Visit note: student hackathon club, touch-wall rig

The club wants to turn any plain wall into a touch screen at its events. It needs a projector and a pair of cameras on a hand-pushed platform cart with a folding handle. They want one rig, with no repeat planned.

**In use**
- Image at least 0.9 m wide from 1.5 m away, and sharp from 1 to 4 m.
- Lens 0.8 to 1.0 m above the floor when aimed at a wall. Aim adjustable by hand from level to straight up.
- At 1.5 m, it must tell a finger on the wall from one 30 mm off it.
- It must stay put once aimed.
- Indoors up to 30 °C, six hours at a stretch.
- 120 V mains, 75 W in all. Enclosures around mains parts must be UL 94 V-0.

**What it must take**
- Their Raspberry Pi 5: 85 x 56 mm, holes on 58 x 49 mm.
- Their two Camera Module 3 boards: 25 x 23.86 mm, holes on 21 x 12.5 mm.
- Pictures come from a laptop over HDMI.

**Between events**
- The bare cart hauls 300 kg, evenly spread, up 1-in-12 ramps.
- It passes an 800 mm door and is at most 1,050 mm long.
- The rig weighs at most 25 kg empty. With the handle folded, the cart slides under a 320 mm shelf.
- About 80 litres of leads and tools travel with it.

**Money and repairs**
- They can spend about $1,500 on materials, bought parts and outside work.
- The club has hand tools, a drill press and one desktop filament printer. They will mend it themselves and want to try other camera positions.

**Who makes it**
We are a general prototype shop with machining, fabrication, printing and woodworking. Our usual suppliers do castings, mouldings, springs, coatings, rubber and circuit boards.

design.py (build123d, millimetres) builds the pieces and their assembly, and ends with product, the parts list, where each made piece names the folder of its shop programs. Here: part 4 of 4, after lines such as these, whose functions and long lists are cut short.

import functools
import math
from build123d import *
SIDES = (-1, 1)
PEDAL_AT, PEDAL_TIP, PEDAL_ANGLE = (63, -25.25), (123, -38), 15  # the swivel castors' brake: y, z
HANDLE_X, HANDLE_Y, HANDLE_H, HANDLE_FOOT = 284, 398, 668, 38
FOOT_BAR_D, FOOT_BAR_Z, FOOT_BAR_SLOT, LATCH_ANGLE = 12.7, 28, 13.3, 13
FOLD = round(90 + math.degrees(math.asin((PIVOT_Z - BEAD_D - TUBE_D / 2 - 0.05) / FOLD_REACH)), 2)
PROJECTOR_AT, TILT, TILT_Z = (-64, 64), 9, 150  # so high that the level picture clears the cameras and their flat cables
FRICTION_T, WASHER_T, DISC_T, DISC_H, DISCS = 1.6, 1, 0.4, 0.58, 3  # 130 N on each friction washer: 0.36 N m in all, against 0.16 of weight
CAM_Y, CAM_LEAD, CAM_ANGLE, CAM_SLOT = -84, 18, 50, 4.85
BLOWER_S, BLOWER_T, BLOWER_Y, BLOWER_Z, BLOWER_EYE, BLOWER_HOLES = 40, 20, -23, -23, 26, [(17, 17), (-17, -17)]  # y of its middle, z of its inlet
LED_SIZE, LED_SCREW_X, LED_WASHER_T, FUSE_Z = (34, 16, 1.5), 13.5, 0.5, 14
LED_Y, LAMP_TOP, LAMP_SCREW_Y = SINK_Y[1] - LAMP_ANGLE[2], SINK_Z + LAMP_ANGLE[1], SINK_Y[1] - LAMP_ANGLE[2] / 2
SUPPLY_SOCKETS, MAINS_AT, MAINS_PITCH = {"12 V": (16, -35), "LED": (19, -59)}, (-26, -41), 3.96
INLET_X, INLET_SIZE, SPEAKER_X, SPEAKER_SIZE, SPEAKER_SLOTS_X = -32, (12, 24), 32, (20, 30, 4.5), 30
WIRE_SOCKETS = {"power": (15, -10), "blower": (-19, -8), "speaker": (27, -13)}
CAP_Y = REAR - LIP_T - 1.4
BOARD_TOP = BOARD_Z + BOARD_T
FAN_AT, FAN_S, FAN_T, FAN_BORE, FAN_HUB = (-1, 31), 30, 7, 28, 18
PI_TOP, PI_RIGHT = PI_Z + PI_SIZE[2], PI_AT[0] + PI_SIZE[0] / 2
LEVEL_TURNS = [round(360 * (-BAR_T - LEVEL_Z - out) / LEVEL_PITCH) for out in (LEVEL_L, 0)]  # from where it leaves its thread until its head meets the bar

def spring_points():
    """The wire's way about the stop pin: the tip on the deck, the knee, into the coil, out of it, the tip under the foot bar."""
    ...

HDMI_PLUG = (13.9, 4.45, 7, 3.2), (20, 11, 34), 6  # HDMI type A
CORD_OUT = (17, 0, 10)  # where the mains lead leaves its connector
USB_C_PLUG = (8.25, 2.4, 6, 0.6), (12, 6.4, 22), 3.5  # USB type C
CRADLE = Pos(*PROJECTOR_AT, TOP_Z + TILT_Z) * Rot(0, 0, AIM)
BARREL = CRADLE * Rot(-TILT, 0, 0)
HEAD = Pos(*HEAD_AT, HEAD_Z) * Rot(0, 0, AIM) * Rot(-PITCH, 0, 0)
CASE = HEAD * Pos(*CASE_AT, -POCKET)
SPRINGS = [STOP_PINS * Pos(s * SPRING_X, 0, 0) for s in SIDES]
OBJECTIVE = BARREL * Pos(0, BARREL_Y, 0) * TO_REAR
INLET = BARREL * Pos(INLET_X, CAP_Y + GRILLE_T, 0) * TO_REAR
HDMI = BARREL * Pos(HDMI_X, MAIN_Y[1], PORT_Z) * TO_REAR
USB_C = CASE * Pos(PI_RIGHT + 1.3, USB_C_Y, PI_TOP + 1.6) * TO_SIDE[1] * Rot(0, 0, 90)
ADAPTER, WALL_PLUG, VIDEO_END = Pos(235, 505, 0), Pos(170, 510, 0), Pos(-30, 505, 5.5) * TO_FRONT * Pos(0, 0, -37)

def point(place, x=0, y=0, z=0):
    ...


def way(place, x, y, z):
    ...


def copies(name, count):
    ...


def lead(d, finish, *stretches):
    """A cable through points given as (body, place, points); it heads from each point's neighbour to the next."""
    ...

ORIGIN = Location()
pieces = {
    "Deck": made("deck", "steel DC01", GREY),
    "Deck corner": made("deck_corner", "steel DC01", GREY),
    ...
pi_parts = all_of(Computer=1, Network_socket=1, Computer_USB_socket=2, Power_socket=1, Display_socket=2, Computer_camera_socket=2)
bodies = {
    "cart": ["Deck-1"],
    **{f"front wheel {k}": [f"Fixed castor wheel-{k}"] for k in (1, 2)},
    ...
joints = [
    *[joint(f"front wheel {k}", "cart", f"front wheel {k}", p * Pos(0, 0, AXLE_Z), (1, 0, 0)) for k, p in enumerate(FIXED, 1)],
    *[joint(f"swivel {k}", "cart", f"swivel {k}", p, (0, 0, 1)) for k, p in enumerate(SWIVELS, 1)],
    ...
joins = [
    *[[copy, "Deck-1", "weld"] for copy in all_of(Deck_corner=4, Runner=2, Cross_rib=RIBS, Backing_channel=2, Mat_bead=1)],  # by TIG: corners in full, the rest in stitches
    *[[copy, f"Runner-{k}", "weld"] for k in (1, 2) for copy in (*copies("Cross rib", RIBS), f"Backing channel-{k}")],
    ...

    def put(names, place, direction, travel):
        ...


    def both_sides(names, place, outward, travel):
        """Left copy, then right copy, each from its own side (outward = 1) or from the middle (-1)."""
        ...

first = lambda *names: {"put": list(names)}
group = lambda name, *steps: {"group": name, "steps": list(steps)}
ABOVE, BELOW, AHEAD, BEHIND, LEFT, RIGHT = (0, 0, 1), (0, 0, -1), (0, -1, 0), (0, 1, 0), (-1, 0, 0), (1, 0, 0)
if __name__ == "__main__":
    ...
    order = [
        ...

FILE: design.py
        group("projector", first("Cradle-1"), put(copies("Cradle insert", 4), CRADLE, BELOW, 10), put("Base pad-1", CRADLE, BELOW, 10),
              *both_sides(copies("Tilt bolt", 2), CRADLE, 1, 30), *both_sides(copies("Pivot cap", 2), CRADLE, 1, 10),
              *[step for names in (copies("Friction washer", 2), copies("Pivot boss", 2), copies("Slip washer", 2), copies("Thrust washer", 2),
                                   *[copies("Disc spring", 2 * k + 2)[-2:] for k in range(DISCS)], copies("Tilt nut", 2)) for step in both_sides(names, CRADLE, -1, 26)],
              {"put": ["Lower shell-1"], "path": [way(BARREL, 0, 0, -6), way(BARREL, 0, -7, -4.2), way(BARREL, 0, -110, 0)]},
              put(copies("Boss screw", 4), BARREL, ABOVE, 20), put("@rear cap", BARREL, ABOVE, 70), put(copies("Cap ear screw", 2), BARREL, ABOVE, 90), put("@engine", BARREL, ABOVE, 110),
              put(copies("Ear screw", 4), BARREL, ABOVE, 60), put("Grille-1", BARREL, ABOVE, 100), put("Upper shell-1", BARREL, ABOVE, 70),
              put(copies("Shell screw", 2), BARREL, BELOW, 55), put("Cap screw-1", BARREL, BEHIND, 15)),
        group("upper tote", first("Upper tote-1"), put("@projector", ORIGIN, ABOVE, 30), put(copies("Cradle screw", 4), ORIGIN, BELOW, 330)),
        put("@upper tote", ORIGIN, ABOVE, 460),
        *[group(f"camera board {k}", first(f"Camera board-{k}", f"Camera lens-{k}"), put(f"Camera socket-{k}", HEAD, BEHIND, 10)) for k in (1, 2)],
        *[group(f"camera {k}", first(f"Camera mount-{k}"), put(copies("Mount insert", 4)[2 * k - 2:2 * k], HEAD, BELOW, 10), put(f"@camera board {k}", HEAD, AHEAD, 25),
                put(copies("Camera screw", 8)[4 * k - 4:4 * k], HEAD, AHEAD, 25), put(copies("Camera nut", 8)[4 * k - 4:4 * k], HEAD, BEHIND, 10),
                put(f"Camera cover-{k}", HEAD, AHEAD, 25), put(copies("Cover screw", 4)[2 * k - 2:2 * k], HEAD, AHEAD, 35),
                put(copies("Camera nut", 12)[6 + 2 * k:8 + 2 * k], HEAD, BEHIND, 15)) for k in (1, 2)],
        group("fan plate", first("Fan plate-1"), put(["Fan frame-1", "Fan rotor-1"], HEAD, BELOW, 15)),
        group("computer board", first(*pi_parts[:-2]), put(pi_parts[-2:], HEAD, ABOVE, 20)),
        group("computer", first("Case base-1"), put(copies("Case insert", 4), HEAD, ABOVE, 25), put("Light pipe-1", HEAD, BEHIND, 12), put("@computer board", HEAD, ABOVE, 30),
              put(copies("Computer screw", 4), HEAD, ABOVE, 25), put("Chip sink-1", HEAD, ABOVE, 25), put("Memory card-1", HEAD, AHEAD, 25), put("Case frame-1", HEAD, ABOVE, 30)),
        group("head", first("Stereo bar-1"), put(copies("Level insert", 2), HEAD, BELOW, 10), put(copies("Levelling screw", 2), HEAD, BELOW, 15),
              put("@camera 1", HEAD, ABOVE, 20), put("@camera 2", HEAD, ABOVE, 20), put(copies("Mount screw", 4), HEAD, BELOW, 20), put("@computer", HEAD, ABOVE, 50),
              {"put": ["Left flat cable-1"], "in_place": "threaded"}, {"put": ["Right flat cable-1"], "in_place": "threaded"},  # latched while the case is open
              {"put": ["@fan plate"], "path": [way(HEAD, 0, 0, 19), way(HEAD, -25, 0, 0), way(HEAD, 0, 0, 40)]}, put("Power plug-1", HEAD, RIGHT, 40)),
        {"put": ["@head"], "path": [[0, 0, 3], [0, -200, 0]]},
        put(["Video plug-1", "Mains connector-1"], BARREL, BEHIND, 20),
        put(["Video source plug-1", "Mains plug-1", "Power adapter-1"], ORIGIN, BEHIND, 50),
    ]

    # Rails. Mains 120 V, 0.6 A: lead, inlet, two wires, supply board (fused). There is no stop button; pulling the plugs stops all.
    #   The projector is of class II, with no earth: its shell is plastic, and the metal that can be touched is dead or lies behind the supply's transformer.
    #   LED current, 0.5 A at 32 V: supply board, thermal fuse, LED and back. It flows only while the main board raises the enable line, the third wire of the 12 V lead,
    #     and that is high only while the controller asks for light and the blower's tacho pulses: standby, a reset, a lost rail or a stalled wheel put the lamp out.
    #   12 V, 1.5 A: supply board to main board, which feeds the blower (0.13 A, on unless the controller stops it) and makes 5 V (USB, amplifier, speaker),
    #     3.3 V (controller, video chips, panel by its flat cable) and 1.8 V (HDMI receiver).
    #   5.1 V, 5 A: wall adapter, white USB-C lead, computer, which feeds its fan and, by the flat cables, both cameras.
    top, pad_y, pad_z = BOARD_TOP + 6, LED_Y - LED_SIZE[2], 6.5
    (mains_x, mains_y), (dc_x, dc_y), (led_x, led_y) = MAINS_AT, *SUPPLY_SOCKETS.values()
    (power_x, power_y), (blower_x, blower_y), (speaker_x, speaker_y) = WIRE_SOCKETS.values()
    inside = lambda d, colour, points: lead(d, f"{colour} plastic", ("barrel", BARREL, points))
    POLES = ((-1, "black"), (1, "red"))
    THREE_WAYS = ((-1, "red"), (0, "black"), (1, "yellow"))
    cables = [
        *[inside(2, colour, [(INLET_X, 22, s * 4.3), (INLET_X, 18.5, s * 4.3), (-34.5 - 1.5 * s, 12.5, 7 + 3 * s), (-38.5 - 2 * s, 4, 13.5), (-41 - 1.3 * s, -6, 14.5), (-41 - 1.3 * s, -28, 15),
                             *[(x, mains_y - s * MAINS_PITCH / 2 + back, z) for x, back, z in ((-39, 2, 22), (-35.5, 0, 28.5), (-30.5, 0, 31.6), (mains_x, 0, 31.6))]])
          for s, colour in ((-1, "black"), (1, "white"))],
        *[inside(1.2, colour, [(x + 2 * s, y, z) for x, y, z in ((dc_x, dc_y, top), (dc_x, dc_y + 0.5, top + 2), (dc_x, dc_y + 6, top + 6), (power_x, power_y - 6, top + 6),
                                                                 (power_x, power_y - 0.5, top + 2), (power_x, power_y, top))]) for s, colour in THREE_WAYS],
        inside(1.2, "red", [(led_x, led_y + 1, top), (led_x + 0.5, led_y + 1, top + 2), (led_x + 4, led_y + 1, top + 4.5), (30, -58, 32.5), (35.5, -55, 25), (36, -42, 15), (36, -10, 13.5), (29, 6, 12),
                            (16, 19, 10), (10, 25, 8.5), (9, pad_y, pad_z)]),
        inside(1.2, "black", [(led_x, led_y - 1, top), (led_x + 0.5, led_y - 1, top + 2), (led_x + 4, led_y - 1, top + 4.5), (30, -60, 32.5), (36, -58, 25), (38, -43, 15), (38, -10, 14), (30, 8, 13.5),
                              (17, 23, FUSE_Z), (11.5, pad_y - 0.5, FUSE_Z), (7.5, pad_y, FUSE_Z)]),
        inside(1.2, "black", [(-7.5, pad_y, FUSE_Z), (-11, pad_y - 0.8, FUSE_Z), (-12.5, 25, 12), (-10, 25, 8.5), (-9, pad_y, pad_z)]),

        *[inside(0.9, colour, [(blower_x + 2 * s, blower_y, top), (blower_x + 2 * s - 0.5, blower_y - 0.5, top + 2), (blower_x - 6, -12 - s, top + 3), (-32, -14 - s, 31), (-35.5, -14 - s, 25),
                               (-35.5, -14 - s, 0), (-35.5, -14 - s, -21), (-31, -14 - s, -28.5), (-25, -14 - s, -31), (-BLOWER_S / 2, -14 - s, -31)]) for s, colour in THREE_WAYS],
        *[inside(0.9, colour, [(speaker_x + s, speaker_y, top), (speaker_x + s + 0.5, speaker_y - 0.3 * s, top + 1.8), (32, speaker_y - s, 33), (35.5, speaker_y + 2 - s, 26), (36 + s, 8, 18),
                               (SPEAKER_X + s, 28, 10), (SPEAKER_X + s, CAP_Y - 3, 10)]) for s, colour in POLES],
        *[lead(0.8, f"{colour} plastic", ("head", CASE, [(-14 + s, FAN_AT[1] + FAN_S / 2, 19), (-14 + s, 52, 19), (-14 + s, 64, 19.5), (-14 + s, 75, 19), (-14 + s, 77.3, 15.5),
                                                         (-14 + s, 73.5, 13), (-14 + s, 72.5, PI_TOP + 4)])) for s, colour in POLES],
        lead(USB_C_PLUG[2], "white plastic", ("power plug", USB_C, [(0, 0, 22.6), (0, 0, 34)]),
             ("stack", ORIGIN, [(48, -147, 858), (100, -136, 845), (135, -122, 838), (152, -119, 809), (156, -127, 781), (178, -101, 691), (200, -64, 644), (220, 25, 597), (226, 84, 618),
                                (220, 89, 701), (204, 118, 744), (238, 249, 690), (250, 353, 690), (250, HANDLE_Y, 712), (250, 438, 670), (240, 460, 400), (235, 466, 60)]),
             ("cart", ADAPTER, [(0, -22, 19), (0, -8, 17)])),
        lead(HDMI_PLUG[2], "black rubber", ("video plug", HDMI, [(0, 0, 37.2), (0, 0, 55)]),
             ("stack", ORIGIN, [(-52, 226, 967), (-35, 266, 908), (-28, 313, 790), (-28, HANDLE_Y, 716), (-30, 445, 660), (-30, 466, 300), (-30, 470, 50)]),
             ("cart", VIDEO_END, [(0, 2, 52), (0, 0, 37.2)])),
        lead(3.5, "black rubber", ("mains connector", INLET, [CORD_OUT, (30, 0, 13), (42, 4, 32)]),
             ("stack", ORIGIN, [(-66, 198, 929), (-70, 255, 880), (-30, 293, 700), (60, 328, 590), (115, 298, 660), (150, 293, 700), (170, 353, 700), (170, HANDLE_Y, 712), (170, 438, 670),
                                (170, 460, 400), (170, 468, 50)]),
             ("cart", WALL_PLUG, [(0, -22, 9), (0, -8, 7)])),
    ]

    product = {
        "name": "Touch-wall projection rig",
        "yearly": 1,
        "pieces": pieces,
        "bodies": bodies,
        "joints": joints,
        "joins": joins,
        "drives": [  # the two fans are all that motors turn; every other axis is moved by hand
            {"joint": "blower", "by": ["Blower housing-1", "Blower wheel-1"], "rated": 0.001, "peak": 0.002, "speed": 33000},
            {"joint": "case fan", "by": ["Fan frame-1", "Fan rotor-1"], "rated": 0.0002, "peak": 0.0004, "speed": 48000},
        ],
        "stops": [
            {"joint": "fold", "at": 0, "between": ["Handle hoop-1", "Stop pin-1"]},
            {"joint": "fold", "at": FOLD, "between": ["Handle hoop-1", "Mat bead-1"]},
            *[{"joint": "latch", "at": at, "between": ["Foot bar-1", "Hinge bracket-1"]} for at in (0, LATCH_ANGLE)],
            *[{"joint": "tilt", "at": at, "between": ["Pivot boss-1", "Cradle-1"]} for at in (-TILT, 180 - TILT)],
            *[{"joint": "focus", "at": s * CAM_ANGLE, "between": ["Cam screw-2", "Engine right-1"]} for s in SIDES],
            *[{"joint": f"level {k}", "at": LEVEL_TURNS[1], "between": [f"Levelling screw-{k}", f"Level insert-{k}"]} for k in (1, 2)],
        ],
        "springs": [{"copy": f"Latch spring-{k}", "from": ["cart", point(p, *spring_points()[0])], "to": ["foot bar", point(p, *spring_points()[-1])]} for k, p in enumerate(SPRINGS, 1)],
        "rolls": {"along": [0, -1, 0], "wheels": [[f"{end} wheel {k}", f"{kind} castor wheel-{k}"] for end, kind in (("front", "Fixed"), ("rear", "Swivel")) for k in (1, 2)]},
        "cables": cables,
        "order": order,
        "tools": [{"on": "Objective barrel-1", "at": point(OBJECTIVE), "payload_kg": 0}],
        "carries": [{"on": ["Mat-1"], "newtons": 2940}],  # the cart's rating of 300 kg, spread evenly
        "show": [
            {"move": {"roll": 300}, "seconds": 1.4},
            {"move": {"swivel 1": 40, "swivel 2": 40}, "seconds": 0.5},
            {"move": {"brake 1": PEDAL_ANGLE, "brake 2": PEDAL_ANGLE}, "seconds": 0.3},
            {"light": True, "seconds": 0.4},
            {"move": {"tilt": 25, "blower": 720, "case fan": 720}, "seconds": 1.1},
            {"move": {"tilt": -5, "focus": CAM_ANGLE, "blower": 1440, "case fan": 1440}, "seconds": 1.1},
            {"move": {"focus": -30, "level 1": 360, "level 2": 360, "blower": 2160, "case fan": 2160}, "seconds": 0.8},
            {"move": {"tilt": 0, "focus": 0, "level 1": 0, "level 2": 0, "blower": 2880, "case fan": 2880}, "seconds": 0.8},
        ],
        "spec": {"size": [None, 620, None], "grams": 19000, "volts": 120, "watts": 75},
    }
